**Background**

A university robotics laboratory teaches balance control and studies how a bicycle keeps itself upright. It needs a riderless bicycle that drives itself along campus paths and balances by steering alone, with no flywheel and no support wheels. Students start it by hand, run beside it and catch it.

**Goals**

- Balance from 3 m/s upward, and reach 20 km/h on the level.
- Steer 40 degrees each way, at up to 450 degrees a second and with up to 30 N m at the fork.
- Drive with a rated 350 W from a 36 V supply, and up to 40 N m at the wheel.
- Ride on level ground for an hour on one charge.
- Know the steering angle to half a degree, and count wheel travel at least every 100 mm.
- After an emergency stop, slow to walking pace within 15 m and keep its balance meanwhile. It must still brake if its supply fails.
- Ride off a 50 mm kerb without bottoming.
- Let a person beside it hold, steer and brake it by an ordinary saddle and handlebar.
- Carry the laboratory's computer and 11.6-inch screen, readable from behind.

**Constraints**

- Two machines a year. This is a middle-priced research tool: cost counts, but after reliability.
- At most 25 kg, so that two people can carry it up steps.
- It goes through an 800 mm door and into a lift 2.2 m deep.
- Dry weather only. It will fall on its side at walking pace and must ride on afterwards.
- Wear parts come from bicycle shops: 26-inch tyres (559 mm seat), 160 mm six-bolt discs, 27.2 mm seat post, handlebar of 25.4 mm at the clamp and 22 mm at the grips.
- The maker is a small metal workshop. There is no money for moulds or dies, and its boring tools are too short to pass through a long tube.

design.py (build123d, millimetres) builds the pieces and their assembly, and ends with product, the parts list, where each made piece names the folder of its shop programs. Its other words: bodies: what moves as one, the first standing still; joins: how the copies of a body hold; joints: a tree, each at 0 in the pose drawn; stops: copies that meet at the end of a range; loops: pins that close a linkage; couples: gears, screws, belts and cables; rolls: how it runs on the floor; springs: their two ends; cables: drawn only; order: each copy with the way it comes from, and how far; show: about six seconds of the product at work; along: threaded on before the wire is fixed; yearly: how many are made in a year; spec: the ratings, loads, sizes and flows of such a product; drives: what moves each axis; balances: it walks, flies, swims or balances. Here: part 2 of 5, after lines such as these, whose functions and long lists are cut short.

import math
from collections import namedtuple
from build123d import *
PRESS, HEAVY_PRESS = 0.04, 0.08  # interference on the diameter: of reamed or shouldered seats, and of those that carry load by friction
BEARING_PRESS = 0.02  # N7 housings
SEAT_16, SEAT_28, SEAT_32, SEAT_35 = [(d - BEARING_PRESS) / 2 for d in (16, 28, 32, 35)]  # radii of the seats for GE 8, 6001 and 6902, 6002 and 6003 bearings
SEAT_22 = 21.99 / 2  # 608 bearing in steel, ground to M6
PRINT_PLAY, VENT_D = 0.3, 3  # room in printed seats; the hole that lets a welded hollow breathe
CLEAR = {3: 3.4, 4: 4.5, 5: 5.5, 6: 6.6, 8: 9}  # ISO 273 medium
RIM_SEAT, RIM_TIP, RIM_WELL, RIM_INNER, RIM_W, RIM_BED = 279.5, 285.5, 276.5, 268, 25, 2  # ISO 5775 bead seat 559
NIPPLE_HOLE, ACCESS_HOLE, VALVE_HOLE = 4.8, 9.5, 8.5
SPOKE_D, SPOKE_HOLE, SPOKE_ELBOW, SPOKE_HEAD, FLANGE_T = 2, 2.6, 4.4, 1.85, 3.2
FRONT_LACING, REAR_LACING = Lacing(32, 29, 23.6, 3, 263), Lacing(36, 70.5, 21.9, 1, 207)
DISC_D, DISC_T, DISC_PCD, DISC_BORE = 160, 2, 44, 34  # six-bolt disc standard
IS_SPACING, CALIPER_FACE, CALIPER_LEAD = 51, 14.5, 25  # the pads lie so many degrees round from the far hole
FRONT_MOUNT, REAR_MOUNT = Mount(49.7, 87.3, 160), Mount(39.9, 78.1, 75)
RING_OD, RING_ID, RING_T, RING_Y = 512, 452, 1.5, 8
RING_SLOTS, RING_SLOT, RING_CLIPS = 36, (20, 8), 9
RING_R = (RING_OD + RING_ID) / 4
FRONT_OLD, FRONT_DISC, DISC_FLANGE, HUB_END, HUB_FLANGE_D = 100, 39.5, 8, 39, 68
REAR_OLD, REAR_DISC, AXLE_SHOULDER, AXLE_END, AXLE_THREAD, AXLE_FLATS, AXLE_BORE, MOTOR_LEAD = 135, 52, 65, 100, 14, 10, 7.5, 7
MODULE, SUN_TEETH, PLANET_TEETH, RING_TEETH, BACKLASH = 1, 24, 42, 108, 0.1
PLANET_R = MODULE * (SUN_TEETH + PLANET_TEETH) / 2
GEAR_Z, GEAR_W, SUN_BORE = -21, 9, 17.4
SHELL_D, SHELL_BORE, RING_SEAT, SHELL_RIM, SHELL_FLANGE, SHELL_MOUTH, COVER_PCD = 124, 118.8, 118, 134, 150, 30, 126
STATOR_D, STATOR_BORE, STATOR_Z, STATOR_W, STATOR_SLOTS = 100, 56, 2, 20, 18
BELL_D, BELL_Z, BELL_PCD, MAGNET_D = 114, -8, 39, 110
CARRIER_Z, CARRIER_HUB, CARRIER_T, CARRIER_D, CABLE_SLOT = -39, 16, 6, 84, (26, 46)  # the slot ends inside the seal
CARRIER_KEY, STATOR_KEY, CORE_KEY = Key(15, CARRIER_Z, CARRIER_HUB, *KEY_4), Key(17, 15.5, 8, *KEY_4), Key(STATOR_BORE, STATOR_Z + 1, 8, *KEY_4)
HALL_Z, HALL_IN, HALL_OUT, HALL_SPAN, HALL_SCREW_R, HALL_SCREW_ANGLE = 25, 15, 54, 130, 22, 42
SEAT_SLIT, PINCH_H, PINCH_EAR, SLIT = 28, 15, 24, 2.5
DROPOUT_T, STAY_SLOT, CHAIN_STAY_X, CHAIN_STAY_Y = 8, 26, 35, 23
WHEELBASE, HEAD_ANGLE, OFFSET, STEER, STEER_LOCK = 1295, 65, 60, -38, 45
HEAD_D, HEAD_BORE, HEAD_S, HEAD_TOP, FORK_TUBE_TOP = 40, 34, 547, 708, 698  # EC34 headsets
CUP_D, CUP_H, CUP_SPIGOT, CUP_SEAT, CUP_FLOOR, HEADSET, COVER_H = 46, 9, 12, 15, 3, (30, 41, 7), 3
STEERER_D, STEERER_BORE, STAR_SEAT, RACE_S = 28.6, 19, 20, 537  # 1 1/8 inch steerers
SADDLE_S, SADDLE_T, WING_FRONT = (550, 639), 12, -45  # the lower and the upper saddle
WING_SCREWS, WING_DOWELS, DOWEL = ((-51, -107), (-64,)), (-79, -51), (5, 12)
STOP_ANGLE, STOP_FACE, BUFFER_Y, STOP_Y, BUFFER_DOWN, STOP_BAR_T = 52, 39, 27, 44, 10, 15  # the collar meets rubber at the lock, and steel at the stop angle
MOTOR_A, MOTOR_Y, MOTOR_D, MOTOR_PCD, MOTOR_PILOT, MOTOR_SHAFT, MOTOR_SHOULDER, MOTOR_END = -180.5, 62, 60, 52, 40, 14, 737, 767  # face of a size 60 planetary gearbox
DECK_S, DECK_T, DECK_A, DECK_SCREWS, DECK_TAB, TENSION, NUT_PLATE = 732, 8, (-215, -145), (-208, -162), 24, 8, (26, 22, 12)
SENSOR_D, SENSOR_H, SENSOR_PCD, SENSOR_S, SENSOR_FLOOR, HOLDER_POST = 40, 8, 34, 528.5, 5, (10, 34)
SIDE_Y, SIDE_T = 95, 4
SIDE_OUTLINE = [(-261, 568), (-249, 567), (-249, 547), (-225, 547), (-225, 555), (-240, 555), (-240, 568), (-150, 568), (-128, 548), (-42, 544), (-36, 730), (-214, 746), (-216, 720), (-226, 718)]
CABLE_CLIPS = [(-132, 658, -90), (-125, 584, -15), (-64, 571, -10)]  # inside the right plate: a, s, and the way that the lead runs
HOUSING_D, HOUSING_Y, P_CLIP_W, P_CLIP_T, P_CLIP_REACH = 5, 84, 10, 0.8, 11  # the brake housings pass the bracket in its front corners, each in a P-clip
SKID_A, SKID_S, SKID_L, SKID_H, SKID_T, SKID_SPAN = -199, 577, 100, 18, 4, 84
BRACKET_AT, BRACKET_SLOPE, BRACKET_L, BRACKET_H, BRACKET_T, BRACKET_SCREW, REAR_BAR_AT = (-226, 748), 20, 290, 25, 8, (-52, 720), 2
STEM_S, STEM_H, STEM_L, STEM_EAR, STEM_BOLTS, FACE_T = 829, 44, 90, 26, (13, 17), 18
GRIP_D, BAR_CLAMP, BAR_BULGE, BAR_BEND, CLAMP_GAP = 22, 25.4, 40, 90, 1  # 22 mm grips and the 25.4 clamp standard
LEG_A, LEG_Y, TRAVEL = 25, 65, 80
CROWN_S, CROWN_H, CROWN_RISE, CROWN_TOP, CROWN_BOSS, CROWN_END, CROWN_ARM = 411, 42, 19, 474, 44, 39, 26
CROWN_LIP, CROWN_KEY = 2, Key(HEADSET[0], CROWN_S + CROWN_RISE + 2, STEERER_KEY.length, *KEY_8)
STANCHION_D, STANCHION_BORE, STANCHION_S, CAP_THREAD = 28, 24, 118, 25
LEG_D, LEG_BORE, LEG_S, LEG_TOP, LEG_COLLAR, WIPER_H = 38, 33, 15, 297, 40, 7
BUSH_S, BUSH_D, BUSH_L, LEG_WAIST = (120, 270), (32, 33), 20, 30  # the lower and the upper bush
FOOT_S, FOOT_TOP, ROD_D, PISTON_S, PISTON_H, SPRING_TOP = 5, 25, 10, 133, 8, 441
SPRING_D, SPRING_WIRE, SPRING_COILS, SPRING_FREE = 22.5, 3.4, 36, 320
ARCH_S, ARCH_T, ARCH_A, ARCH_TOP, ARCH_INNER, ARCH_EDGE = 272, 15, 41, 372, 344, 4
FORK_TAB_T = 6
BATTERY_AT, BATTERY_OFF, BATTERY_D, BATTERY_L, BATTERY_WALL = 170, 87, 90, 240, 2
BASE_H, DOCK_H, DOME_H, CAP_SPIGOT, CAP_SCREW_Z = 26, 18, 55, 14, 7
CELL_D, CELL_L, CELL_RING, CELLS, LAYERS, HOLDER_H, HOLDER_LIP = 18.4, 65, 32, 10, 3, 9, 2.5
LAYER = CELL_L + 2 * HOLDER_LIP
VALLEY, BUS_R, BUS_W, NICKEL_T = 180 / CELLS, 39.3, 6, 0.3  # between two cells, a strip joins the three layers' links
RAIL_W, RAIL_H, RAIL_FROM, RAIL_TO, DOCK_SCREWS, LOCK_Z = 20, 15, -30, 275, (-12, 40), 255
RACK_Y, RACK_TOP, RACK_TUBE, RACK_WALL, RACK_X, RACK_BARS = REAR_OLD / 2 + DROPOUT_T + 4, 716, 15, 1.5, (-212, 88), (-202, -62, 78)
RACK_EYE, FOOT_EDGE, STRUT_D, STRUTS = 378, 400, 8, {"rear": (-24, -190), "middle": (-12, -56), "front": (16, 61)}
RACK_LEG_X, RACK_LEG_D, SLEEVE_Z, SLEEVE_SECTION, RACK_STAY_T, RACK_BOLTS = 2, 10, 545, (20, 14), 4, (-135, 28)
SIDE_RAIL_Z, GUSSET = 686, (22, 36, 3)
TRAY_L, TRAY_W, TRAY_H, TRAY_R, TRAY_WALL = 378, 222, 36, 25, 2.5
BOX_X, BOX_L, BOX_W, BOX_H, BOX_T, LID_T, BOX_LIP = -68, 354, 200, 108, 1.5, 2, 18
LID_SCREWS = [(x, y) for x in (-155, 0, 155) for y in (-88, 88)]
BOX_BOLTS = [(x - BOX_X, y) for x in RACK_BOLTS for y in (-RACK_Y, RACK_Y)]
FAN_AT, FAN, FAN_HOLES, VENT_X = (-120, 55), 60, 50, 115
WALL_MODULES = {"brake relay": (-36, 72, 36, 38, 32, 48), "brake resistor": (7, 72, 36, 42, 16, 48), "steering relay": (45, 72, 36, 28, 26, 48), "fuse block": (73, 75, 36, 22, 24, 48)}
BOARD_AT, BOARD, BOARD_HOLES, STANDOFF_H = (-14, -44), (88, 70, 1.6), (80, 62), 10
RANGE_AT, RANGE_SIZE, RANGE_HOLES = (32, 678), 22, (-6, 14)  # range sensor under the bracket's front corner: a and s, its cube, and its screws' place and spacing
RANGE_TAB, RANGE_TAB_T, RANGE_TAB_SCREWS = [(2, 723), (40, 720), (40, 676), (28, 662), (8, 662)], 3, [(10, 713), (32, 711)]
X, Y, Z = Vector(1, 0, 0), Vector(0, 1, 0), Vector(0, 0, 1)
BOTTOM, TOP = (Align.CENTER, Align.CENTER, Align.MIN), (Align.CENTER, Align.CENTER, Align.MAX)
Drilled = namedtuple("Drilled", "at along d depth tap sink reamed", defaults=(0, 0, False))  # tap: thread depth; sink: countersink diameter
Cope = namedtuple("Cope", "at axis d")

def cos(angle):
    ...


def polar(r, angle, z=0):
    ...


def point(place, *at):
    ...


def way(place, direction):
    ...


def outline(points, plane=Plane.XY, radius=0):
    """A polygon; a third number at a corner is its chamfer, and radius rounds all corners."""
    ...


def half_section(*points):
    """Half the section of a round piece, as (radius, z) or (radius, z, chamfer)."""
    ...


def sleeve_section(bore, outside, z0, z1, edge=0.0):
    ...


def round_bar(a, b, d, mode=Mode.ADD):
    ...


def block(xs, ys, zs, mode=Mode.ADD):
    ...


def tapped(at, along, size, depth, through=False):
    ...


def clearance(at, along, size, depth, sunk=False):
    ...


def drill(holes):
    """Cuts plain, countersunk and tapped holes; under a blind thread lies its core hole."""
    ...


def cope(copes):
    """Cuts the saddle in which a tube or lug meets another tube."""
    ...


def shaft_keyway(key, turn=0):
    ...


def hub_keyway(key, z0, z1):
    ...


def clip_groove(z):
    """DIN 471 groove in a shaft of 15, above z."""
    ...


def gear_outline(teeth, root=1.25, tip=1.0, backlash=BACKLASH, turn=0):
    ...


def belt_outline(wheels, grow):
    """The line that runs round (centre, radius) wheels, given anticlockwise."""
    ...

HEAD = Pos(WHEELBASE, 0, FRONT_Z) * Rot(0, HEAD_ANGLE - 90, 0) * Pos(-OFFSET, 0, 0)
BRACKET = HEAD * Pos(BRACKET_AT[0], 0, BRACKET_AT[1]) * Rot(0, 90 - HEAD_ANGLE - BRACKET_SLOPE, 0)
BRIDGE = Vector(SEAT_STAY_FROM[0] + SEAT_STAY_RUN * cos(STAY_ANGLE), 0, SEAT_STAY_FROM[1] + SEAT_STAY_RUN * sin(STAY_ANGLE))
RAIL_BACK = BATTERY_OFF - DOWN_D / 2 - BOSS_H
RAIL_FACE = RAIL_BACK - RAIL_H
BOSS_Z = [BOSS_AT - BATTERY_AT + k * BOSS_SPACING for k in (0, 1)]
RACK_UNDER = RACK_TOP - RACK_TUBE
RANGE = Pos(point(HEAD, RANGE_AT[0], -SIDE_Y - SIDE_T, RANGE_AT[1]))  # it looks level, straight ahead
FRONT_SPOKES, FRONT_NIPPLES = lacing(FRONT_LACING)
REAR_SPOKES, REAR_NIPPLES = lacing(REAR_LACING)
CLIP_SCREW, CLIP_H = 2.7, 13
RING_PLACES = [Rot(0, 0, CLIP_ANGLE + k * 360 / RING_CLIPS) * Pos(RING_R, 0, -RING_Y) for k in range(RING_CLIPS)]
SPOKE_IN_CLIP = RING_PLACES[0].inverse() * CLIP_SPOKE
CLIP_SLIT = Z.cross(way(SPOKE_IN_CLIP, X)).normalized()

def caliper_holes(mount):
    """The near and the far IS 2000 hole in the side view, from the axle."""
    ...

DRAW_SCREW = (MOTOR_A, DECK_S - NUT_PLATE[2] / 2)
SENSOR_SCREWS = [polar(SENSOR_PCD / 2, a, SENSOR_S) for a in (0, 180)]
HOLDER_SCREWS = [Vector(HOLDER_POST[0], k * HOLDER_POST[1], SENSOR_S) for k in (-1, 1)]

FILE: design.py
def make_sensor_holder():  # centred on the lower headset cup, and screwed under the saddle
    bore, floor = (CUP_D + PRINT_PLAY) / 2, SENSOR_S + SENSOR_FLOOR
    with BuildPart() as part:
        for p in HOLDER_SCREWS:
            round_bar(p, (p.X, p.Y, SADDLE_S[0]), 11)
            block((p.X - 2, p.X + 2), (math.copysign(bore - 1, p.Y), p.Y), (SENSOR_S, HEAD_S - 1))
        revolve(half_section((13, SENSOR_S), (bore + 2.5, SENSOR_S), (bore + 2.5, HEAD_S - 1), (bore, HEAD_S - 1, 0.8), (bore, floor), (13, floor)), Axis.Z)
        drill([clearance(p, Z, 4, SADDLE_S[0] - SENSOR_S) for p in HOLDER_SCREWS] + [Drilled(p, Z, 2.3, SENSOR_FLOOR) for p in SENSOR_SCREWS])
    return part.part


DECK_MID = DECK_S + DECK_T / 2
SKID_SCREWS = [(SKID_A + k * SKID_SPAN / 2, SKID_S) for k in (-1, 1)]
PLATE_SCREWS = [(a, s + SADDLE_T / 2) for s, row in zip(SADDLE_S, WING_SCREWS) for a in row]
PLATE_DOWELS = [(a, s + SADDLE_T / 2) for s, a in zip(SADDLE_S, WING_DOWELS)]
SIDE_HOLES = [*[tapped((*p, SIDE_T), -Z, 4, SIDE_T, True) for p in (*SKID_SCREWS, BRACKET_SCREW)], *[Drilled(Vector(*p, SIDE_T), -Z, DOWEL[0] + 0.03, SIDE_T, reamed=True) for p in PLATE_DOWELS]]


def side_plate(own_holes):
    with BuildPart() as part:
        extrude(outline(SIDE_OUTLINE, radius=3), SIDE_T)
        block((MOTOR_A - DECK_TAB / 2 - 0.1, MOTOR_A + DECK_TAB / 2 + 0.1), (DECK_S, DECK_S + 2 * DECK_T), (0, SIDE_T), Mode.SUBTRACT)
        drill(SIDE_HOLES + own_holes + [clearance(p, Z, 6, SIDE_T) for p in PLATE_SCREWS] + [clearance((a, DECK_MID), Z, 4, SIDE_T) for a in DECK_SCREWS])
    return part.part


def make_side_plate():
    return side_plate([clearance((a, s), Z, 4, SIDE_T) for a, s, _ in CABLE_CLIPS])


def make_left_side_plate():
    return side_plate([clearance(DRAW_SCREW, Z, 5, SIDE_T)])


def make_skid_bar():
    with BuildPart() as part:
        with BuildSketch():
            RectangleRounded(SKID_L, SKID_H, 3)
            with GridLocations(SKID_SPAN, 0, 2, 1):
                Circle(CLEAR[4] / 2, mode=Mode.SUBTRACT)
        extrude(amount=SKID_T)
    return part.part


BRACKET_Y = SIDE_Y + SIDE_T
BRACKET_SCREWS = [*[(a, DECK_MID) for a in DECK_SCREWS], BRACKET_SCREW]
CROSS_BARS = [(REAR_BAR_AT, BRACKET_T, 4), (BRACKET_L - STOP_BAR_T, STOP_BAR_T, 5)]  # rear and front: where it begins, its thickness, its screws
CROSS_SCREW_Z = (-6.5, 6.5 - BRACKET_H)


def on_bracket(a, y, s):
    return point(BRACKET.inverse() * HEAD, a, y, s)


CROSS_HOLES = {k: [clearance((x + t / 2, k * BRACKET_T / 2, z), Y * -k, size, BRACKET_T, True) for x, t, size in CROSS_BARS for z in CROSS_SCREW_Z] for k in (-1, 1)}
BRACKET_HOLES = {k: CROSS_HOLES[k] + [clearance(on_bracket(a, k * BRACKET_T / 2, s), Y * -k, 4, BRACKET_T, True) for a, s in BRACKET_SCREWS] for k in (-1, 1)}
BRACKET_HOLES[-1] += [tapped(on_bracket(a, BRACKET_T / 2, s), -Y, 4, BRACKET_T, True) for a, s in RANGE_TAB_SCREWS]
BRACKET_HOLES[1] += [Drilled(on_bracket(DRAW_SCREW[0], BRACKET_T / 2, DRAW_SCREW[1]), -Y, 10, BRACKET_T)]
BUFFER_HOLES, STOP_HOLES = [[tapped((0, k * y, -BUFFER_DOWN), X, size, STOP_BAR_T, True) for k in (-1, 1)] for y, size in ((BUFFER_Y, 6), (STOP_Y, 8))]
P_CLIP_HOLES = [tapped((0, k * (HOUSING_Y - P_CLIP_REACH), -BRACKET_H / 2), X, 4, 10) for k in (-1, 1)]
REAR_BAR_HOLES, FRONT_BAR_HOLES = [[tapped((t / 2, k * BRACKET_Y, z), Y * -k, size, 13.5) for k in (-1, 1) for z in CROSS_SCREW_Z] for _, t, size in CROSS_BARS]


def bracket_bar(side):
    with BuildPart() as part:
        block((0, BRACKET_L), (-BRACKET_T / 2, BRACKET_T / 2), (-BRACKET_H, 0))
        drill(BRACKET_HOLES[side])
    return part.part


def make_right_bracket_bar():
    return bracket_bar(-1)


def make_left_bracket_bar():
    return bracket_bar(1)


def make_rear_cross_bar():
    with BuildPart() as part:
        block((0, BRACKET_T), (-BRACKET_Y, BRACKET_Y), (-BRACKET_H, 0))
        drill(REAR_BAR_HOLES)
    return part.part


def make_front_cross_bar():
    with BuildPart() as part:
        block((0, STOP_BAR_T), (-BRACKET_Y, BRACKET_Y), (-BRACKET_H, 0))
        drill(FRONT_BAR_HOLES + BUFFER_HOLES + STOP_HOLES + P_CLIP_HOLES)
    return part.part


RANGE_SCREWS = [Vector(RANGE_HOLES[0], 0, k * RANGE_HOLES[1] / 2) for k in (-1, 1)]
RANGE_TAB_TAPS = [tapped((p.X, p.Z, RANGE_TAB_T), -Z, 3, RANGE_TAB_T, True) for p in [point(HEAD.inverse() * RANGE, *p) for p in RANGE_SCREWS]]


def make_range_tab():  # hangs inside the right bar, and holds the range sensor level
    with BuildPart() as part:
        extrude(outline(RANGE_TAB, radius=3), RANGE_TAB_T)
        drill(RANGE_TAB_TAPS + [clearance(p, Z, 4, RANGE_TAB_T) for p in RANGE_TAB_SCREWS])
    return part.part


STEM_FACE = STEM_L - CLAMP_GAP / 2
FACE_BOLTS = [(y * STEM_BOLTS[0], z * STEM_BOLTS[1]) for y in (-1, 1) for z in (-1, 1)]
PINCH_Z = (-10, 10)
STEM_HOLES = [*[tapped((STEM_FACE, y, z), -X, 5, 12.5) for y, z in FACE_BOLTS], *[clearance((-STEM_EAR, -10, z), Y, 5, 10) for z in PINCH_Z],
              *[tapped((-STEM_EAR, 10, z), -Y, 5, 10, True) for z in PINCH_Z]]
FACE_HOLES = [clearance((CLAMP_GAP / 2 + FACE_T, y, z), -X, 5, FACE_T) for y, z in FACE_BOLTS]
STEM_W, STEM_WAIST, STEM_NECK = 42, 28, (22, 70)


def stem_plan():
    with BuildSketch() as plan:
        Circle(19)
        Rectangle(STEM_EAR + 7, 20, align=(Align.MAX, Align.CENTER))
        Rectangle(STEM_FACE, STEM_WAIST, align=(Align.MIN, Align.CENTER))
        with Locations((STEM_NECK[1], 0)):
            Rectangle(STEM_FACE - STEM_NECK[1], STEM_W, align=(Align.MIN, Align.CENTER))
        fillet(plan.vertices().filter_by(lambda v: v.X < STEM_FACE - 1 and 5 < abs(v.Y) < STEM_W / 2 - 1), 6.5)
    return plan.sketch


def stem_cuts():
    """The waist and the handlebar's seat, seen from the side."""
    with BuildSketch(Plane.XZ) as cuts:
        with Locations(*[(sum(STEM_NECK) / 2, k * (STEM_WAIST / 2 + 12)) for k in (-1, 1)]):
            SlotOverall(STEM_NECK[1] - STEM_NECK[0], 24)
        with Locations((STEM_L, 0)):
            Circle(BAR_CLAMP / 2)
    return cuts.sketch


def make_stem():
    with BuildPart() as part:
        extrude(stem_plan(), STEM_H / 2, both=True)
        extrude(stem_cuts(), STEM_W, both=True, mode=Mode.SUBTRACT)
        Hole(STEERER_D / 2)
        block((-STEM_EAR - 7, 0), (-SLIT / 2, SLIT / 2), (-STEM_H, STEM_H), Mode.SUBTRACT)
        drill(STEM_HOLES)
    return part.part


def make_face_plate():
    with BuildPart() as part:
        block((CLAMP_GAP / 2, CLAMP_GAP / 2 + FACE_T), (-STEM_W / 2, STEM_W / 2), (-STEM_H / 2, STEM_H / 2))
        round_bar(Y * -STEM_W, Y * STEM_W, BAR_CLAMP, Mode.SUBTRACT)
        drill(FACE_HOLES)
    return part.part


# ---------------------------------------------------------------- fork
CROWN_HALF = [(LEG_Y + 25, 0), (44, 0), (22, CROWN_RISE)], [(24, CROWN_TOP - CROWN_S), (46, CROWN_H), (LEG_Y + 25, CROWN_H)]


def crown_plan():
    with BuildSketch() as plan:
        for k in (-1, 1):
            add(belt_outline([(Vector(), CROWN_BOSS / 2), (Vector(LEG_A, k * LEG_Y), CROWN_ARM / 2)], 0))
            with Locations((LEG_A, k * LEG_Y)):
                Circle(CROWN_END / 2)
        fillet(plan.vertices().filter_by(lambda v: abs((Vector(v.X, abs(v.Y)) - Vector(LEG_A, LEG_Y)).length - CROWN_END / 2) < 0.01 and abs(v.Y) < LEG_Y - 1), 10)
        fillet(plan.vertices().filter_by(lambda v: v.X > 0 and abs(v.Y) < 1), 30)
    return plan.sketch


def crown_front():
    under, over = CROWN_HALF
    with BuildSketch(Plane.YZ) as front:
        add(outline(under + [(-y, z) for y, z in reversed(under)] + [(-y, z) for y, z in reversed(over)] + over))
        fillet(front.vertices().filter_by(lambda v: abs(v.X) < LEG_Y), 12)
    return front.sketch


def make_crown():
    with BuildPart() as part:
        extrude(crown_plan(), CROWN_TOP - CROWN_S, dir=Z)
        extrude(crown_front(), 2 * LEG_A, both=True, mode=Mode.INTERSECT)
        r, top = HEADSET[0] / 2, CROWN_TOP - CROWN_S
        revolve(half_section((0, 0), (r, 0), (r, top - 0.5), (r + 0.5, top), (0, top)), Axis.Z, mode=Mode.SUBTRACT)
        hub_keyway(CROWN_KEY, 0, top)
        for k in (-1, 1):  # each stanchion is pressed up against a lip
            seat = (STANCHION_D - HEAVY_PRESS) / 2
            drill([Drilled(Vector(LEG_A, k * LEG_Y), Z, 2 * seat, CROWN_H - CROWN_LIP, 0, 2 * seat + 1), Drilled(Vector(LEG_A, k * LEG_Y), Z, CAP_THREAD + 0.4, top)])
    return part.part


STANCHION_L, CAP_THREAD_L = CROWN_S + CROWN_H - CROWN_LIP - STANCHION_S, 14


def make_stanchion():  # M25 x 1 in both ends
    r, t, bore = STANCHION_D / 2, CAP_THREAD / 2, STANCHION_BORE / 2
    with BuildPart() as part:
        revolve(half_section((t, 0), (r, 0, 0.5), (r, STANCHION_L, 0.5), (t, STANCHION_L), (t, STANCHION_L - CAP_THREAD_L), (bore, STANCHION_L - CAP_THREAD_L),
                             (bore, CAP_THREAD_L), (t, CAP_THREAD_L)), Axis.Z)
    return part.part


def plug_section(bore, head_d, head_h, length):
    """A plug with an M25 x 1 thread below z = 0 and its relief under the head."""
    t = CAP_THREAD / 2
    return half_section((bore / 2, -length), (t, -length, 0.8), (t, -2), (t - 0.8, -2), (t - 0.8, 0), (head_d / 2, 0), (head_d / 2, head_h, 0.8), (bore / 2, head_h))


SPRING_CAP_L, GUIDE_L, GUIDE_HEAD = CROWN_S + CROWN_H - SPRING_TOP, 10, 3
SPANNER_HOLES = {h: [Drilled(polar(9, a, h), -Z, 3, 4) for a in (0, 180)] for h in (4, GUIDE_HEAD)}


def make_spring_cap():
    with BuildPart() as part:
        revolve(plug_section(0, 30, 4, SPRING_CAP_L), Axis.Z)
        drill(SPANNER_HOLES[4])
    return part.part


def make_rod_guide():
    with BuildPart() as part:
        revolve(plug_section(ROD_D + 0.2, 27, GUIDE_HEAD, GUIDE_L), Axis.Z)
        drill(SPANNER_HOLES[GUIDE_HEAD])
    return part.part


ROD_L = PISTON_S - FOOT_TOP
ROD_HOLES = [tapped(Z * ROD_L, -Z, 6, 14), tapped(Vector(), Z, 6, 14)]


def make_spring_rod():
    with BuildPart() as part:
        revolve(half_section((0, 0), (ROD_D / 2, 0, 0.4), (ROD_D / 2, ROD_L, 0.4), (0, ROD_L)), Axis.Z)
        drill(ROD_HOLES)
    return part.part


def make_spring_seat():
    with BuildPart() as part:
        revolve(sleeve_section(CLEAR[6], STANCHION_BORE - 0.4, 0, PISTON_H, 0.4), Axis.Z)
    return part.part


def make_fork_spring():
    with BuildPart() as part:
        revolve(sleeve_section(SPRING_D - 2 * SPRING_WIRE, SPRING_D, 0, SPRING_TOP - PISTON_S - PISTON_H), Axis.Z)
    return part.part


BUSH_SEATS, LEG_WAY = [d - BEARING_PRESS for d in BUSH_D], sum(BUSH_D) / 2  # the lower bush passes freely down to its seat


def lower_leg_section(bored=True):
    """The seats of the bushes are bored after welding; the lathe leaves the tube's own bore there."""
    (lower, upper), (small, large), waist = BUSH_S, [d / 2 for d in BUSH_SEATS], LEG_WAIST / 2
    seats = [(large, LEG_TOP, 0.5), (large, upper), (LEG_WAY / 2, upper), (LEG_WAY / 2, lower + BUSH_L), (small, lower + BUSH_L), (small, lower), (waist, lower)]
    return half_section((LEG_BORE / 2, LEG_S, 0.3), (LEG_D / 2, LEG_S, 0.3), (LEG_D / 2, ARCH_S - 8), (LEG_COLLAR / 2, ARCH_S - 4), (LEG_COLLAR / 2, LEG_TOP, 0.8),
                        *(seats if bored else [(waist, LEG_TOP, 2)]), (waist, lower - 10), (LEG_BORE / 2, lower - 10))


def make_lower_leg():
    with BuildPart() as part:
        revolve(lower_leg_section(), Axis.Z)
    return part.part


FOOT_HOLES = [clearance(Z * FOOT_TOP, -Z, 6, FOOT_TOP - FOOT_S)]


def make_leg_foot():
    spigot = LEG_BORE / 2 - 0.1
    with BuildPart() as part:
        revolve(half_section((0, FOOT_S), (LEG_D / 2, FOOT_S, 4), (LEG_D / 2, LEG_S), (spigot, LEG_S), (spigot, FOOT_TOP, 0.5), (0, FOOT_TOP)), Axis.Z)
        drill(FOOT_HOLES)
    return part.part


ARCH_COPES = [Cope(Vector(k * LEG_Y, ARCH_S, LEG_A - ARCH_A), Y, LEG_COLLAR) for k in (-1, 1)]


def make_arch():
    half = [(50, ARCH_S), (74, ARCH_S), (74, LEG_TOP + 4), (40, ARCH_TOP)], [(26, ARCH_INNER), (50, LEG_TOP)]
    with BuildPart() as part:
        with BuildSketch() as front:
            add(outline(half[0] + [(-y, s) for y, s in reversed(half[0])] + [(-y, s) for y, s in reversed(half[1])] + half[1]))
            fillet(front.vertices().filter_by(lambda v: v.Y > ARCH_S + 1), 30)
            fillet(front.vertices().filter_by(lambda v: v.Y < ARCH_S + 1), 5)
        extrude(amount=ARCH_T)
        fillet(part.edges().group_by(Axis.Z)[-1], ARCH_EDGE)
        cope(ARCH_COPES)
    return part.part


# The lugs on the lowers lie in the fork's side view: x forward, y up the leg, z to the right.
FORK_DROPOUT_Z = {-1: FRONT_OLD / 2, 1: -FRONT_OLD / 2 - DROPOUT_T}
FORK_TAB_Z = -(FRONT_DISC + DISC_T / 2 + CALIPER_FACE + FORK_TAB_T)
FORK_TAB_HOLES = [clearance(p + X * OFFSET, Z, 6, FORK_TAB_T, True) for p in caliper_holes(FRONT_MOUNT)]
FORK_DROPOUT_COPES = {k: [Cope(Vector(LEG_A, 0, -k * LEG_Y - FORK_DROPOUT_Z[k]), Y, LEG_D)] for k in (-1, 1)}
FORK_TAB_COPE, FORK_TAB_SEAM = Cope(Vector(LEG_A, 0, -LEG_Y - FORK_TAB_Z), Y, LEG_D), (6, 64)
FORK_DROPOUT_OUTLINE = [(LEG_A + 11, 6), (OFFSET - 8, -13), (OFFSET + 12, -13), (OFFSET + 14, 8), (LEG_A + 24, 52), (LEG_A + 11, 52)]
FORK_TAB_OUTLINE = [(LEG_A - 15.5, 14), (LEG_A - 15.5, 62), (-10, 60), (-33, 35), (-32, 20), (2, -19), (20, -19), (20, 1), (4, 1), (4, 9)]  # its lower ear passes under the leg
THROUGH_BOLT = 9
FORK_DROPOUT_HOLES = [Drilled(X * OFFSET, Z, THROUGH_BOLT + 0.2, DROPOUT_T)]


def fork_dropout(side):
    with BuildPart() as part:
        extrude(outline(FORK_DROPOUT_OUTLINE, radius=3), DROPOUT_T)
        drill(FORK_DROPOUT_HOLES)
        cope(FORK_DROPOUT_COPES[side])
    return part.part


def make_right_fork_dropout():
    return fork_dropout(-1)


def make_left_fork_dropout():
    return fork_dropout(1)


def make_caliper_tab():
    with BuildPart() as part:
        extrude(outline(FORK_TAB_OUTLINE, radius=3), FORK_TAB_T)
        drill(FORK_TAB_HOLES)
        round_bar(*[FORK_TAB_COPE.at + Y * s for s in FORK_TAB_SEAM], LEG_D, Mode.SUBTRACT)
    return part.part


# ---------------------------------------------------------------- wheels
RIM_HALF = [(RIM_INNER, 4.5), (RIM_INNER + 4, 10), (RIM_SEAT - 2, RIM_W / 2), (RIM_TIP, RIM_W / 2), (RIM_TIP, RIM_W / 2 - 1.5), (RIM_SEAT, RIM_W / 2 - 1.5), (RIM_SEAT, 7.5), (RIM_WELL, 6)]
RIM_HOLLOW_HALF = [(RIM_INNER + RIM_BED, 4.5), (RIM_INNER + 5, 8.8), (RIM_WELL - 1, 9.8), (RIM_WELL - 0.5, 8.5), (RIM_WELL - 1.5, 6)]
RIM_SECTION, RIM_HOLLOW = [half + [(r, -z) for r, z in reversed(half)] for half in (RIM_HALF, RIM_HOLLOW_HALF)]


def rim_holes(count):
    angles = [(k + 0.5) * 360 / count for k in range(count)]
    return [Drilled(polar(RIM_WELL, 0), -X, VALVE_HOLE, 11), *[Drilled(polar(RIM_WELL, a), polar(-1, a), ACCESS_HOLE, 3) for a in angles],
            *[Drilled(polar(RIM_INNER + RIM_BED, a), polar(-1, a), NIPPLE_HOLE, 3) for a in angles]]


def rim(count):
    with BuildPart() as part:
        revolve(half_section(*RIM_SECTION), Axis.Z)
        revolve(half_section(*RIM_HOLLOW), Axis.Z, mode=Mode.SUBTRACT)
        drill([h._replace(at=h.at - h.along, depth=h.depth + 1) for h in rim_holes(count)])
    return part.part


def make_front_rim():
    return rim(FRONT_LACING.count)


def make_rear_rim():
    return rim(REAR_LACING.count)


def spoke_holes(spokes):
    eyes = [(s.position, math.copysign(1, s.position.Z)) for s in spokes]
    return [Drilled(p + Z * k * FLANGE_T / 2, Z * -k, SPOKE_HOLE, FLANGE_T) for p, k in eyes]


DISC_BOLTS = [polar(DISC_PCD / 2, 60 * k) for k in range(6)]
FRONT_HUB_HOLES = spoke_holes(FRONT_SPOKES) + [tapped(p + Z * FRONT_DISC, -Z, 5, DISC_FLANGE, True) for p in DISC_BOLTS]


def make_front_hub():  # two 6001 bearings
    inner, outer, f = FRONT_LACING.flange - FLANGE_T / 2, FRONT_LACING.flange + FLANGE_T / 2, HUB_FLANGE_D / 2
    with BuildPart() as part:
        revolve(half_section((SEAT_28, -HUB_END, 0.5), (18, -HUB_END, 1), (18, -outer), (f, -outer), (f, -inner), (13, -inner), (13, inner), (f, inner), (f, outer), (18, outer),
                             (18, FRONT_DISC - DISC_FLANGE), (27, FRONT_DISC - DISC_FLANGE), (27, FRONT_DISC, 0.5), (SEAT_28, FRONT_DISC, 0.5),
                             (SEAT_28, HUB_END - 8), (10, HUB_END - 8), (10, 8 - HUB_END), (SEAT_28, 8 - HUB_END)), Axis.Z)
        drill(FRONT_HUB_HOLES)
    return part.part


def make_front_axle():
    end, shoulder, bore = HUB_END + 7, HUB_END - 8, THROUGH_BOLT / 2 + 0.1
    with BuildPart() as part:
        revolve(half_section((bore, -end), (6, -end, 0.4), (6, -shoulder), (7.5, -shoulder), (7.5, shoulder), (6, shoulder), (6, end, 0.4), (bore, end)), Axis.Z)
    return part.part


def make_hub_end_cap():
    length, bore = FRONT_OLD / 2 - HUB_END, THROUGH_BOLT / 2 + 0.1
    with BuildPart() as part:
        revolve(half_section((6.025, 0, 0.3), (8.5, 0), (8.5, 1), (9.5, 2), (9.5, length, 0.5), (bore, length), (bore, 7.5), (6.025, 7.5)), Axis.Z)
    return part.part


def make_brake_disc():
    with BuildPart() as part:
        with BuildSketch() as face:
            Circle(DISC_D / 2)
            Circle(DISC_D / 2 - 16, mode=Mode.SUBTRACT)
            Circle(DISC_PCD / 2 + 7)
            with PolarLocations(0, 6):
                Polygon((20, -6), (66, 14), (63, 23), (20, 6), align=None)
            Circle(DISC_BORE / 2, mode=Mode.SUBTRACT)
            with Locations(*DISC_BOLTS):
                Circle(CLEAR[5] / 2, mode=Mode.SUBTRACT)
            with PolarLocations(DISC_D / 2 - 8, 24):
                Circle(3, mode=Mode.SUBTRACT)
        extrude(amount=DISC_T)
    return part.part


def make_speed_ring():
    with BuildPart() as part:
        with BuildSketch():
            Circle(RING_OD / 2)
            Circle(RING_ID / 2, mode=Mode.SUBTRACT)
            with PolarLocations(RING_R, RING_SLOTS):
                RectangleRounded(*RING_SLOT, 1.5, mode=Mode.SUBTRACT)
            with Locations(*[point(p, 0, CLIP_SCREW, RING_Y) for p in RING_PLACES]):
                Circle(CLEAR[3] / 2, mode=Mode.SUBTRACT)
        extrude(amount=RING_T)
    return part.part


def make_ring_clip():  # slit from the side: the ring's screw shuts the spoke in, and draws both jaws onto it
    with BuildPart() as part:
        block((-6, 6), (-5, CLIP_SCREW + 4), (0, CLIP_H))
        fillet(part.edges().filter_by(Axis.Z), 2)
        with BuildSketch(Plane(SPOKE_IN_CLIP.position + CLIP_SLIT * 5, x_dir=CLIP_SLIT, z_dir=way(SPOKE_IN_CLIP, X))):
            SlotCenterToCenter(10, SPOKE_D - 0.05)
        extrude(amount=REAR_LACING.length, mode=Mode.SUBTRACT)
        drill([Drilled(Y * CLIP_SCREW, Z, 2.3, CLIP_H), Drilled(Y * CLIP_SCREW, Z, 3.1, RING_Y - 2.5)])
    return part.part


# ---------------------------------------------------------------- hub motor
COVER_BOLTS = [polar(COVER_PCD / 2, 60 * k) for k in range(6)]
SHELL_HOLES = spoke_holes(REAR_SPOKES) + [tapped(p + Z * SHELL_MOUTH, -Z, 4, 9.5) for p in COVER_BOLTS]
COVER_TOP, SHELL_END, SHELL_BEARING, COVER_BEARING = SHELL_MOUTH + 4, -58, -49, 35
COVER_HOLES = [clearance(p + Z * COVER_TOP, -Z, 4, 4) for p in COVER_BOLTS] + [tapped(p + Z * REAR_DISC, -Z, 5, 9.5) for p in DISC_BOLTS]


def make_motor_shell():  # 6002 bearing and 15 x 26 seal; the ring gear passes freely down to its seat
    inner, outer, f = REAR_LACING.flange - FLANGE_T / 2, REAR_LACING.flange + FLANGE_T / 2, SHELL_FLANGE / 2
    r, rim_r, bore = SHELL_D / 2, SHELL_RIM / 2, SHELL_BORE / 2
    with BuildPart() as part:
        revolve(half_section((13, SHELL_END, 0.5), (21, SHELL_END, 1), (21, -39), (r - 5, -35), (r - 5, -28), (r, -outer), (f, -outer), (f, -inner), (r, -inner), (r, 13), (rim_r, 13), (rim_r, inner),
                             (f, inner), (f, outer), (rim_r, outer), (rim_r, SHELL_MOUTH, 0.3), (bore, SHELL_MOUTH, 0.5), (bore, GEAR_Z + GEAR_W + 2),
                             (RING_SEAT / 2, GEAR_Z + GEAR_W + 1), (RING_SEAT / 2, GEAR_Z - 1), (54, GEAR_Z - 1), (54, -32), (SEAT_32, -32, 0.5), (SEAT_32, SHELL_BEARING), (13, SHELL_BEARING)), Axis.Z)
        drill(SHELL_HOLES)
    return part.part


def make_motor_cover():  # 6003 bearing and 17 x 28 seal; its flange is closed with liquid gasket
    spigot = SHELL_BORE / 2 - 0.025
    with BuildPart() as part:
        revolve(half_section((SEAT_35, COVER_TOP, 0.5), (56, COVER_TOP), (56, SHELL_MOUTH - 3), (spigot, SHELL_MOUTH - 3, 0.5), (spigot, SHELL_MOUTH), (SHELL_RIM / 2, SHELL_MOUTH), (SHELL_RIM / 2, COVER_TOP, 0.3),
                             (58.5, COVER_TOP), (58.5, COVER_TOP + 3, 1.5), (28, COVER_TOP + 5), (28, REAR_DISC, 0.5), (14, REAR_DISC, 0.5), (14, COVER_BEARING + 10), (SEAT_35, COVER_BEARING + 10)), Axis.Z)
        drill(COVER_HOLES)
    return part.part


AXLE_HOLES = [Drilled(Z * AXLE_END, -Z, AXLE_BORE, AXLE_END - CABLE_SLOT[1] + 10)]
ROTOR_SEAT, CARRIER_CLIP = 14, CARRIER_Z - 1.05

def motor_axle_section():  # M14 x 1.5 ends with flats 10 across, for 135 mm dropouts
    half, r = AXLE_SHOULDER, AXLE_THREAD / 2
    return half_section((0, -AXLE_END), (r, -AXLE_END, 1), (r, -half), (7.5, -half, 0.3), *clip_groove(CARRIER_CLIP), (7.5, ROTOR_SEAT), (8.5 + PRESS / 2, ROTOR_SEAT, 0.3), (8.5 + PRESS / 2, HALL_Z), (11, HALL_Z),
                        (11, COVER_BEARING), (8.5, COVER_BEARING), (8.5, half, 0.5), (r, half), (r, AXLE_END, 1), (0, AXLE_END))


def make_motor_axle():
    with BuildPart() as part:
        revolve(motor_axle_section(), Axis.Z)
        for k in (-1, 1):
            for end in (-1, 1):
                block((k * AXLE_FLATS / 2, k * 8), (-8, 8), (end * AXLE_SHOULDER, end * AXLE_END), Mode.SUBTRACT)
        for turn in (0, 180):
            shaft_keyway(CARRIER_KEY, turn)
        shaft_keyway(STATOR_KEY, 180)
        drill(AXLE_HOLES)
        with BuildSketch(Plane((-AXLE_BORE / 2, 0, sum(CABLE_SLOT) / 2), x_dir=Z, z_dir=X)):
            SlotOverall(CABLE_SLOT[1] - CABLE_SLOT[0], AXLE_BORE)
        extrude(amount=20, mode=Mode.SUBTRACT)
    return part.part


HALL_SCREWS = [polar(HALL_SCREW_R, k * HALL_SCREW_ANGLE) for k in (-1, 1)]
STATOR_HUB_HOLES = [tapped(Vector(-p.X, p.Y, HALL_Z), -Z, 3, 6) for p in HALL_SCREWS]


def make_stator_hub():  # the outer key sets the stator's teeth to the Hall board
    top, seat = STATOR_Z + STATOR_W, (STATOR_BORE + HEAVY_PRESS) / 2
    with BuildPart() as part:
        revolve(half_section((19, STATOR_Z), (seat, STATOR_Z, 0.5), (seat, top), (30, top), (30, HALL_Z, 0.3), (8.5, HALL_Z, 0.5), (8.5, ROTOR_SEAT + 1, 0.5), (19, ROTOR_SEAT + 1)), Axis.Z)
        hub_keyway(STATOR_KEY, ROTOR_SEAT, HALL_Z)
        shaft_keyway(CORE_KEY)
        drill(STATOR_HUB_HOLES)
    return part.part


BELL_BOLTS = [polar(BELL_PCD / 2, 60 + 120 * k) for k in range(3)]
BELL_HOLES = [clearance(p + Z * BELL_Z, Z, 4, 4, True) for p in BELL_BOLTS]
ROTOR_HUB_HOLES = [tapped(p, -Z, 4, 4, True) for p in BELL_BOLTS]


def make_rotor_bell():
    top = STATOR_Z + STATOR_W
    with BuildPart() as part:
        revolve(half_section((14, BELL_Z), (BELL_D / 2, BELL_Z, 1.5), (BELL_D / 2, top, 0.3), (MAGNET_D / 2 + 0.025, top, 0.5), (MAGNET_D / 2 + 0.025, STATOR_Z), (53, STATOR_Z), (53, BELL_Z + 4), (14, BELL_Z + 4, 0.3)), Axis.Z)
        drill(BELL_HOLES)
    return part.part


def make_rotor_hub():  # two 6902 bearings
    with BuildPart() as part:
        revolve(half_section((10.5, BELL_Z, 0.3), (13.98, BELL_Z, 0.4), (13.98, BELL_Z + 4), (24, BELL_Z + 4), (24, 0, 0.3), (16.5, 0), (16.5, ROTOR_SEAT, 0.3),
                             (SEAT_28, ROTOR_SEAT, 0.5), (SEAT_28, 0), (12, 0), (12, -2), (10.5, -2)), Axis.Z)
        drill(ROTOR_HUB_HOLES)
    return part.part


SUN_SPIGOT, SUN_END = 21 + HEAVY_PRESS, -2


def sun_section(allowance=0.0):
    tip, spigot = MODULE * (SUN_TEETH / 2 + 1), SUN_SPIGOT / 2 + allowance
    return half_section((SUN_BORE / 2, GEAR_Z), (tip, GEAR_Z), (tip, BELL_Z), (spigot, BELL_Z), (spigot, SUN_END, 0.4 + allowance), (SUN_BORE / 2, SUN_END))


def make_sun_gear():
    with BuildPart() as part:
        revolve(sun_section(), Axis.Z)
        extrude(Pos(0, 0, GEAR_Z) * gear_outline(SUN_TEETH), -GEAR_Z, dir=Z, mode=Mode.INTERSECT)
    return part.part


def make_rotor_spacer():  # reaches through the sun, so that the carrier's circlip holds the rotor's bearings too
    with BuildPart() as part:
        revolve(sleeve_section(15.05, SUN_BORE - 0.4, CARRIER_Z + CARRIER_HUB, 0), Axis.Z)
    return part.part


PLANET_SEAT = GEAR_Z + 1.5


def planet_section(allowance):
    """The blank, with so much left in the bearing's seat for the grinder."""
    tip, seat = MODULE * (PLANET_TEETH / 2 + 1), SEAT_22 - allowance
    return half_section((9.5, GEAR_Z), (tip, GEAR_Z), (tip, GEAR_Z + GEAR_W), (seat, GEAR_Z + GEAR_W, 0.5 + allowance), (seat, PLANET_SEAT), (9.5, PLANET_SEAT))


def make_planet_gear():  # of hardened steel, since it brakes as well as drives; the gears run in lithium grease
    with BuildPart() as part:
        extrude(Pos(0, 0, GEAR_Z) * gear_outline(PLANET_TEETH), GEAR_W, dir=Z)
        revolve(half_section((0, GEAR_Z), (9.5, GEAR_Z), (9.5, PLANET_SEAT), (SEAT_22, PLANET_SEAT), (SEAT_22, GEAR_Z + GEAR_W - 0.5), (SEAT_22 + 0.5, GEAR_Z + GEAR_W), (0, GEAR_Z + GEAR_W)), Axis.Z, mode=Mode.SUBTRACT)
    return part.part


def ring_gear_section():  # its outside is knurled, since the warm shell grows by as much as the press
    bore, seat = MODULE * (RING_TEETH / 2 - 1.1), (RING_SEAT + HEAVY_PRESS) / 2
    return half_section((bore, GEAR_Z - 1), (seat, GEAR_Z - 1, 0.4), (seat, GEAR_Z + GEAR_W, 0.4), (bore, GEAR_Z + GEAR_W))


def ring_gear_teeth():
    return gear_outline(RING_TEETH, 0.9, 1.25, -BACKLASH, 180 / RING_TEETH)


def make_ring_gear():
    with BuildPart() as part:
        revolve(ring_gear_section(), Axis.Z)
        extrude(Pos(0, 0, GEAR_Z - 1) * ring_gear_teeth(), GEAR_W + 1, dir=Z, mode=Mode.SUBTRACT)
    return part.part


CARRIER_FACE = GEAR_Z - 0.5
CARRIER_BACK = CARRIER_FACE - CARRIER_T
PLANET_PINS = [polar(PLANET_R, 60 + 120 * k) for k in range(3)]


def carrier_section():
    clip = CARRIER_Z + CARRIER_HUB
    return half_section((7.5, CARRIER_Z, 0.3), (14, CARRIER_Z, 0.3), (14, CARRIER_BACK), (CARRIER_D / 2, CARRIER_BACK, 0.3), (CARRIER_D / 2, CARRIER_FACE, 0.3), (13, CARRIER_FACE), (13, clip), (7.5, clip, 0.3))


def make_planet_carrier():  # two keys hold it to the axle in place of the usual one-way clutch, so that the motor can brake
    with BuildPart() as part:
        revolve(carrier_section(), Axis.Z)
        block((-7.5 - CARRIER_KEY.rise, 7.5 + CARRIER_KEY.rise), (-CARRIER_KEY.width / 2, CARRIER_KEY.width / 2), (CARRIER_Z, CARRIER_FACE), Mode.SUBTRACT)
        with Locations(*PLANET_PINS):
            Hole(4)
    return part.part


PIN_GROOVE = PLANET_SEAT + 7.1


def make_planet_pin():  # DIN 6799 groove
    with BuildPart() as part:
        revolve(half_section((0, CARRIER_BACK), (4 + PRESS / 2, CARRIER_BACK, 0.4), (4 + PRESS / 2, CARRIER_FACE), (5.5, CARRIER_FACE), (5.5, PLANET_SEAT), (4, PLANET_SEAT), (4, PIN_GROOVE),
                             (3.5, PIN_GROOVE), (3.5, PIN_GROOVE + 0.95), (4, PIN_GROOVE + 0.95), (4, PIN_GROOVE + 2.4, 0.3), (0, PIN_GROOVE + 2.4)), Axis.Z)
    return part.part


def make_hall_board():
    with BuildPart() as part:
        with BuildSketch():
            with BuildLine():
                arcs = [CenterArc((0, 0), r, -HALL_SPAN / 2, HALL_SPAN) for r in (HALL_IN, HALL_OUT)]
                for end in (0, 1):
                    Line(arcs[0] @ end, arcs[1] @ end)
            make_face()
            with Locations(*HALL_SCREWS):
                Circle(1.6, mode=Mode.SUBTRACT)
        extrude(amount=BOARD[2])
    return part.part


# ---------------------------------------------------------------- battery
CAP_SCREW_ANGLES = (60, 180, 300)
SHELL_SCREWS = [(a, z) for z in (CAP_SCREW_Z, BATTERY_L - CAP_SCREW_Z) for a in CAP_SCREW_ANGLES]
BATTERY_HOLES = [Drilled(polar(BATTERY_D / 2, a, z), polar(-1, a), 3.2, 4) for a, z in SHELL_SCREWS]
BATTERY_R, SPIGOT_R = BATTERY_D / 2, BATTERY_D / 2 - BATTERY_WALL - 0.2
CORE_TOP = CAP_SPIGOT + LAYERS * LAYER
PLUG_D, PLUG_H, JACK_Z, BMS, BMS_X, BMS_SCREW_Y = 20, 6, 252, (30, 56, 8), -5, 22
SPIGOT_D, SPIGOT_H, SPIGOT_FLAT = 64, 8, 26  # the flat lets the battery into its dock one way only, before the plug meets
PEG_R, PEG_ANGLE, PEG_D, PEG_H = 21.5, 54, 3, 4  # each cell holder is keyed to the next
LINK_RING = CELL_RING * cos(VALLEY)
CAP_BORE, PAD_R, PAD_T, PAD_GAP = 70, 39, 2, 1.4  # foam pads under the dome take up the play of the stack


def make_battery_shell():
    with BuildPart() as part:
        revolve(sleeve_section(BATTERY_D - 2 * BATTERY_WALL, BATTERY_D, 0, BATTERY_L), Axis.Z)
        drill(BATTERY_HOLES)
    return part.part


def cap_pilots(z):
    return [Drilled(polar(BATTERY_R, a, z), polar(-1, a), 2.3, 10) for a in CAP_SCREW_ANGLES]


def make_battery_base():
    foot = -BASE_H - SPIGOT_H
    with BuildPart() as part:
        revolve(half_section((PLUG_D / 2, foot), (SPIGOT_D / 2, foot, 1), (SPIGOT_D / 2, -BASE_H), (BATTERY_R, -BASE_H), (BATTERY_R, 0), (SPIGOT_R, 0), (SPIGOT_R, CAP_SPIGOT, 0.8), (CAP_BORE / 2, CAP_SPIGOT),
                             (CAP_BORE / 2, 0), (BATTERY_R - 3, -5), (BATTERY_R - 3, -BASE_H + 3), (PLUG_D / 2, -BASE_H + 3)), Axis.Z)
        block((SPIGOT_FLAT, SPIGOT_D), (-BATTERY_R, BATTERY_R), (foot, -BASE_H), Mode.SUBTRACT)
        with Locations(Rot(0, 0, -VALLEY)):  # keys the stack of cells by its one empty notch
            block((BUS_R, SPIGOT_R - 1), (-BUS_W / 2, BUS_W / 2), (CAP_SPIGOT, CAP_SPIGOT + PEG_H))
        drill(cap_pilots(CAP_SCREW_Z))
    return part.part


def dome(r, height):
    with BuildSketch(Plane.XZ) as half:
        with BuildLine():
            Polyline((0, BATTERY_L + height), (0, BATTERY_L), (r, BATTERY_L), (r, BATTERY_L + height - r))
            RadiusArc((r, BATTERY_L + height - r), (0, BATTERY_L + height), -r)
        make_face()
    return half.sketch


def make_battery_dome():
    with BuildPart() as part:
        revolve(dome(BATTERY_R, DOME_H), Axis.Z)
        revolve(sleeve_section(CAP_BORE, 2 * SPIGOT_R, CORE_TOP + PAD_GAP, BATTERY_L), Axis.Z)
        block((30, RAIL_BACK), (-RAIL_W / 2 - 6, RAIL_W / 2 + 6), (BATTERY_L, RAIL_TO + 6))  # the lug that straddles the rail
        block((-9, 9), (36, BATTERY_R), (JACK_Z - 9, JACK_Z + 9))
        revolve(dome(37, DOME_H - 3 - 5), Axis.Z, mode=Mode.SUBTRACT)
        block((RAIL_FACE, RAIL_BACK), (-RAIL_W / 2 - PRINT_PLAY, RAIL_W / 2), (BATTERY_L, RAIL_TO + 6), Mode.SUBTRACT)
        drill([*cap_pilots(BATTERY_L - CAP_SCREW_Z), clearance((RAIL_FACE + RAIL_H / 2, RAIL_W / 2 + 6, LOCK_Z), -Y, 5, 6), Drilled(Vector(0, BATTERY_R, JACK_Z), -Y, 8.2, 12),
               Drilled(Vector(0, BATTERY_R - 4, JACK_Z), -Y, 16, 10)])
    return part.part


def make_cell_holder():
    outward = (Align.MIN, Align.CENTER, Align.MIN)
    with BuildPart() as part:
        revolve(sleeve_section(36, 2 * SPIGOT_R, 0, HOLDER_H), Axis.Z)
        with PolarLocations(LINK_RING, CELLS // 2, -VALLEY):
            Box(9, 26, HOLDER_LIP, align=BOTTOM, mode=Mode.SUBTRACT)  # room for the nickel links
        with PolarLocations(LINK_RING, CELLS, VALLEY):
            Box(20, BUS_W + 1, HOLDER_LIP, align=outward, mode=Mode.SUBTRACT)  # for their tabs and the balance leads
        with PolarLocations(BUS_R - 0.5, CELLS, VALLEY):
            Box(10, BUS_W + 1, HOLDER_H, align=outward, mode=Mode.SUBTRACT)  # for the bus strips
        extrude(Rot(0, 0, -VALLEY) * outline([(12, -6.5), (27, -12), (27, 12), (12, 6.5)]), HOLDER_LIP, dir=Z, mode=Mode.SUBTRACT)  # and for the end cells' leads
        with Locations(Rot(0, 0, -VALLEY)):
            block((12, 20.5), (-8, 8), (0, HOLDER_H), Mode.SUBTRACT)
        round_bar(polar(PEG_R, PEG_ANGLE), polar(PEG_R, PEG_ANGLE, -PEG_H), PEG_D)
        drill([Drilled(polar(CELL_RING, k * 360 / CELLS, HOLDER_LIP), Z, CELL_D + PRINT_PLAY, HOLDER_H) for k in range(CELLS)])
        drill([Drilled(polar(PEG_R, -PEG_ANGLE), Z, PEG_D + PRINT_PLAY, PEG_H + 0.5), *[Drilled(Y * k * BMS_SCREW_Y, Z, 2.3, HOLDER_H) for k in (-1, 1)]])
    return part.part


RAIL_HOLES = [*[clearance((RAIL_FACE, 0, z), X, 5, RAIL_H, True) for z in BOSS_Z], *[tapped((RAIL_FACE + RAIL_H / 2, RAIL_W / 2, z), -Y, 5, 12) for z in (*DOCK_SCREWS, LOCK_Z)]]


def make_battery_rail():
    with BuildPart() as part:
        block((RAIL_FACE, RAIL_BACK), (-RAIL_W / 2, RAIL_W / 2), (RAIL_FROM, RAIL_TO))
        drill(RAIL_HOLES)
    return part.part


DOCK_FLOOR = -BASE_H - SPIGOT_H - 0.5


def make_battery_dock():
    floor, recess = -BASE_H - DOCK_H, SPIGOT_D / 2 + PRINT_PLAY
    with BuildPart() as part:
        revolve(half_section((PLUG_D / 2, floor), (BATTERY_R, floor, 6), (BATTERY_R, -BASE_H), (recess, -BASE_H, 1), (recess, DOCK_FLOOR), (PLUG_D / 2, DOCK_FLOOR)), Axis.Z)
        block((SPIGOT_FLAT + PRINT_PLAY, 36), (-21, 21), (DOCK_FLOOR, -BASE_H))
        block((36, RAIL_BACK), (-RAIL_W / 2 - 6, RAIL_W / 2 + 6), (floor, -BASE_H))
        block((BATTERY_R + 0.5, RAIL_BACK), (-RAIL_W / 2 - 6, RAIL_W / 2 + 6), (-BASE_H, DOCK_SCREWS[1] + 15))
        block((RAIL_FACE, RAIL_BACK), (-RAIL_W / 2 - PRINT_PLAY, RAIL_W / 2), (RAIL_FROM, RAIL_TO), Mode.SUBTRACT)
        drill([clearance((RAIL_FACE + RAIL_H / 2, RAIL_W / 2 + 6, z), -Y, 5, 6) for z in DOCK_SCREWS])
    return part.part


# ---------------------------------------------------------------- rack
RIVET_NUT_D = 7
RACK_RAIL_HOLES = [Drilled(Vector(x, 0, RACK_TUBE / 2), -Z, RIVET_NUT_D, RACK_WALL + 0.5) for x in RACK_BOLTS]
RACK_BAR_L = 2 * RACK_Y - RACK_TUBE
RACK_BAR_VENTS = [Drilled(Vector(RACK_BAR_L / 2, 0, -RACK_TUBE / 2), Z, VENT_D, RACK_WALL + 0.5)]


def box_tube(section, wall, start, end):
    with BuildSketch(Plane.YZ.offset(start)) as profile:
        Rectangle(*section)
        Rectangle(section[0] - 2 * wall, section[1] - 2 * wall, mode=Mode.SUBTRACT)
    extrude(profile.sketch, end - start)


def make_rack_rail():
    with BuildPart() as part:
        box_tube((RACK_TUBE, RACK_TUBE), RACK_WALL, *RACK_X)
        drill(RACK_RAIL_HOLES)
    return part.part


def make_rack_bar():
    with BuildPart() as part:
        box_tube((RACK_TUBE, RACK_TUBE), RACK_WALL, 0, RACK_BAR_L)
        drill(RACK_BAR_VENTS)
    return part.part


def strut_run(name):
    """Length of a strut, and its lean from upright."""
    reach, rise = STRUTS[name][1] - STRUTS[name][0], RACK_UNDER - FOOT_EDGE
    return math.hypot(reach, rise), math.degrees(math.atan2(-reach, rise))


def strut(name):
    length, lean = strut_run(name)
    with BuildPart() as part:
        round_bar(X * -STRUT_D, X * (length + STRUT_D), STRUT_D)
        split(bisect_by=Plane((0, 0, 0), z_dir=polar(1, -lean)))
        split(bisect_by=Plane((length, 0, 0), z_dir=polar(-1, -lean)))
    return part.part


def make_rear_strut():
    return strut("rear")


def make_middle_strut():
    return strut("middle")


def make_front_strut():
    return strut("front")


RACK_LEG_L = SLEEVE_Z + 25 - FOOT_EDGE


def make_rack_leg():
    with BuildPart() as part:
        round_bar((0, 0, 0), X * RACK_LEG_L, RACK_LEG_D)
    return part.part


SLEEVE_HOLES = [Drilled(Vector(SIDE_RAIL_Z - SLEEVE_Z, k * SLEEVE_SECTION[0] / 2), Y * -k, STRUT_D + 0.2, RACK_WALL + 0.5) for k in (-1, 1)]


def make_leg_sleeve():
    with BuildPart() as part:
        box_tube(SLEEVE_SECTION, RACK_WALL, 0, RACK_UNDER - SLEEVE_Z)
        drill(SLEEVE_HOLES)
    return part.part


def strut_x(name, z):
    return STRUTS[name][0] + (STRUTS[name][1] - STRUTS[name][0]) * (z - FOOT_EDGE) / (RACK_UNDER - FOOT_EDGE)


SIDE_RAIL_X = [strut_x(name, SIDE_RAIL_Z) + k * STRUT_D / 2 / cos(strut_run(name)[1]) for name, k in (("middle", 1), ("front", -1))]


def make_side_rail():  # through the leg's sleeve, from the middle to the front strut
    with BuildPart() as part:
        round_bar(X * (SIDE_RAIL_X[0] - STRUT_D), X * (SIDE_RAIL_X[1] + STRUT_D), STRUT_D)
        for x, name, k in zip(SIDE_RAIL_X, ("middle", "front"), (1, -1)):
            split(bisect_by=Plane((x, 0, 0), z_dir=polar(k, strut_run(name)[1])))
    return part.part


def make_rack_gusset():  # on the head of the rear strut
    width, height, thickness = GUSSET
    top, foot = strut_x("rear", RACK_UNDER), strut_x("rear", RACK_UNDER - height)
    with BuildPart() as part:
        extrude(outline([(top - width / 2, 0), (foot - 6, -height), (foot + 6, -height), (top + width / 2, 0)], radius=2), thickness)
    return part.part


RACK_FOOT_HOLES = [clearance((0, 0, 0), Z, 5, STRUT_D)]


def make_rack_foot():
    top = FOOT_EDGE - RACK_EYE
    with BuildPart() as part:
        extrude(outline([(-9, -10), (9, -10), (26, top - 8), (26, top), (-32, top), (-32, top - 8)], radius=2), STRUT_D)
        drill(RACK_FOOT_HOLES)
    return part.part


RACK_STAY_TOP = Vector(RACK_BARS[-1] + RACK_TUBE / 2 - BRIDGE.X, RACK_TOP - RACK_TUBE / 2 - BRIDGE.Z)


def make_rack_stay():
    x, z = RACK_STAY_TOP.X, RACK_STAY_TOP.Y
    with BuildPart() as part:
        with BuildSketch():
            add(outline([(x, z - RACK_TUBE / 2), (-3, -7), (4, 7), (x + 8, z + RACK_TUBE / 2 - 1), (x, z + RACK_TUBE / 2 - 1)]))
            Circle(10)
            Circle(CLEAR[5] / 2, mode=Mode.SUBTRACT)
        extrude(amount=RACK_STAY_T)
    return part.part


# ---------------------------------------------------------------- control box and screen
def make_tray():
    with BuildPart() as part:
        with BuildSketch():
            RectangleRounded(TRAY_L, TRAY_W, TRAY_R)
        extrude(amount=TRAY_H)
        fillet(part.edges().group_by(Axis.Z)[-1], 8)
        fillet(part.edges().group_by(Axis.Z)[0], 3)
        with BuildSketch():  # hollow from below, with ribs over the rack
            RectangleRounded(TRAY_L - 9, TRAY_W - 9, TRAY_R - 4.5)
            with GridLocations(0, 2 * RACK_Y, 1, 2):
                Rectangle(TRAY_L, TRAY_WALL, mode=Mode.SUBTRACT)
            with Locations(*[(x - BOX_X, 0) for x in RACK_BARS]):
                Rectangle(TRAY_WALL, TRAY_W, mode=Mode.SUBTRACT)
            with Locations(*BOX_BOLTS):
                Circle(8, mode=Mode.SUBTRACT)
        extrude(amount=TRAY_H - TRAY_WALL, mode=Mode.SUBTRACT)
        drill([clearance(p, Z, 5, TRAY_H) for p in BOX_BOLTS])
    return part.part


def box_section(inset):
    with BuildSketch(Plane.YZ) as section:
        with Locations((0, BOX_H / 2)):
            RectangleRounded(BOX_W - 2 * inset, BOX_H - 2 * inset, 2 * BOX_T - inset)
    return section.sketch


FAN_SCREWS = [(FAN_AT[0] + x * FAN_HOLES / 2, FAN_AT[1] + z * FAN_HOLES / 2) for x in (-1, 1) for z in (-1, 1)]
VENTS = [(x + 8 * k, FAN_AT[1]) for x in (FAN_AT[0], VENT_X) for k in range(-2, 3)]  # in the left wall
WALL_SCREWS = [(x, z + k * span / 2) for x, z, *_, span in WALL_MODULES.values() for k in (-1, 1)]
VENT, CLINCH_HOLE, GROMMET_HOLE, LIP_NOTCH = (44, 4), 5.4, 14, (24, 17)


def make_box_body():
    with BuildPart() as part:
        extrude(box_section(0), BOX_L / 2, both=True)
        extrude(box_section(BOX_T), BOX_L / 2, both=True, mode=Mode.SUBTRACT)
        block((-BOX_L, BOX_L), (BOX_LIP - BOX_W / 2, BOX_W / 2 - BOX_LIP), (BOX_H - BOX_T, BOX_H), Mode.SUBTRACT)
        with BuildSketch(Plane.XY.offset(BOX_H)):
            with Locations(*BOX_BOLTS):
                RectangleRounded(*LIP_NOTCH, 3)
        extrude(amount=-BOX_T, mode=Mode.SUBTRACT)
        with BuildSketch(Plane.XZ.offset(-BOX_W / 2)):
            with Locations(*VENTS):
                SlotOverall(*VENT, rotation=90)
            with Locations(*FAN_SCREWS):
                Circle(CLEAR[4] / 2)
            with Locations(*WALL_SCREWS):
                Circle(CLEAR[3] / 2)
        extrude(amount=BOX_T, mode=Mode.SUBTRACT)
        drill([clearance(p, Z, 5, BOX_T) for p in BOX_BOLTS] + [Drilled(Vector(*p, BOX_H), -Z, CLINCH_HOLE, BOX_T) for p in LID_SCREWS])
    return part.part


def end_panel():
    with BuildSketch() as panel:
        with Locations((0, BOX_H / 2)):
            RectangleRounded(BOX_W - 2 * BOX_T, BOX_H - 2 * BOX_T, BOX_T)
        with Locations((0, BOX_H - BOX_T)):
            Rectangle(BOX_W - 2 * BOX_LIP - 1, 2 * BOX_T)
    return panel.sketch
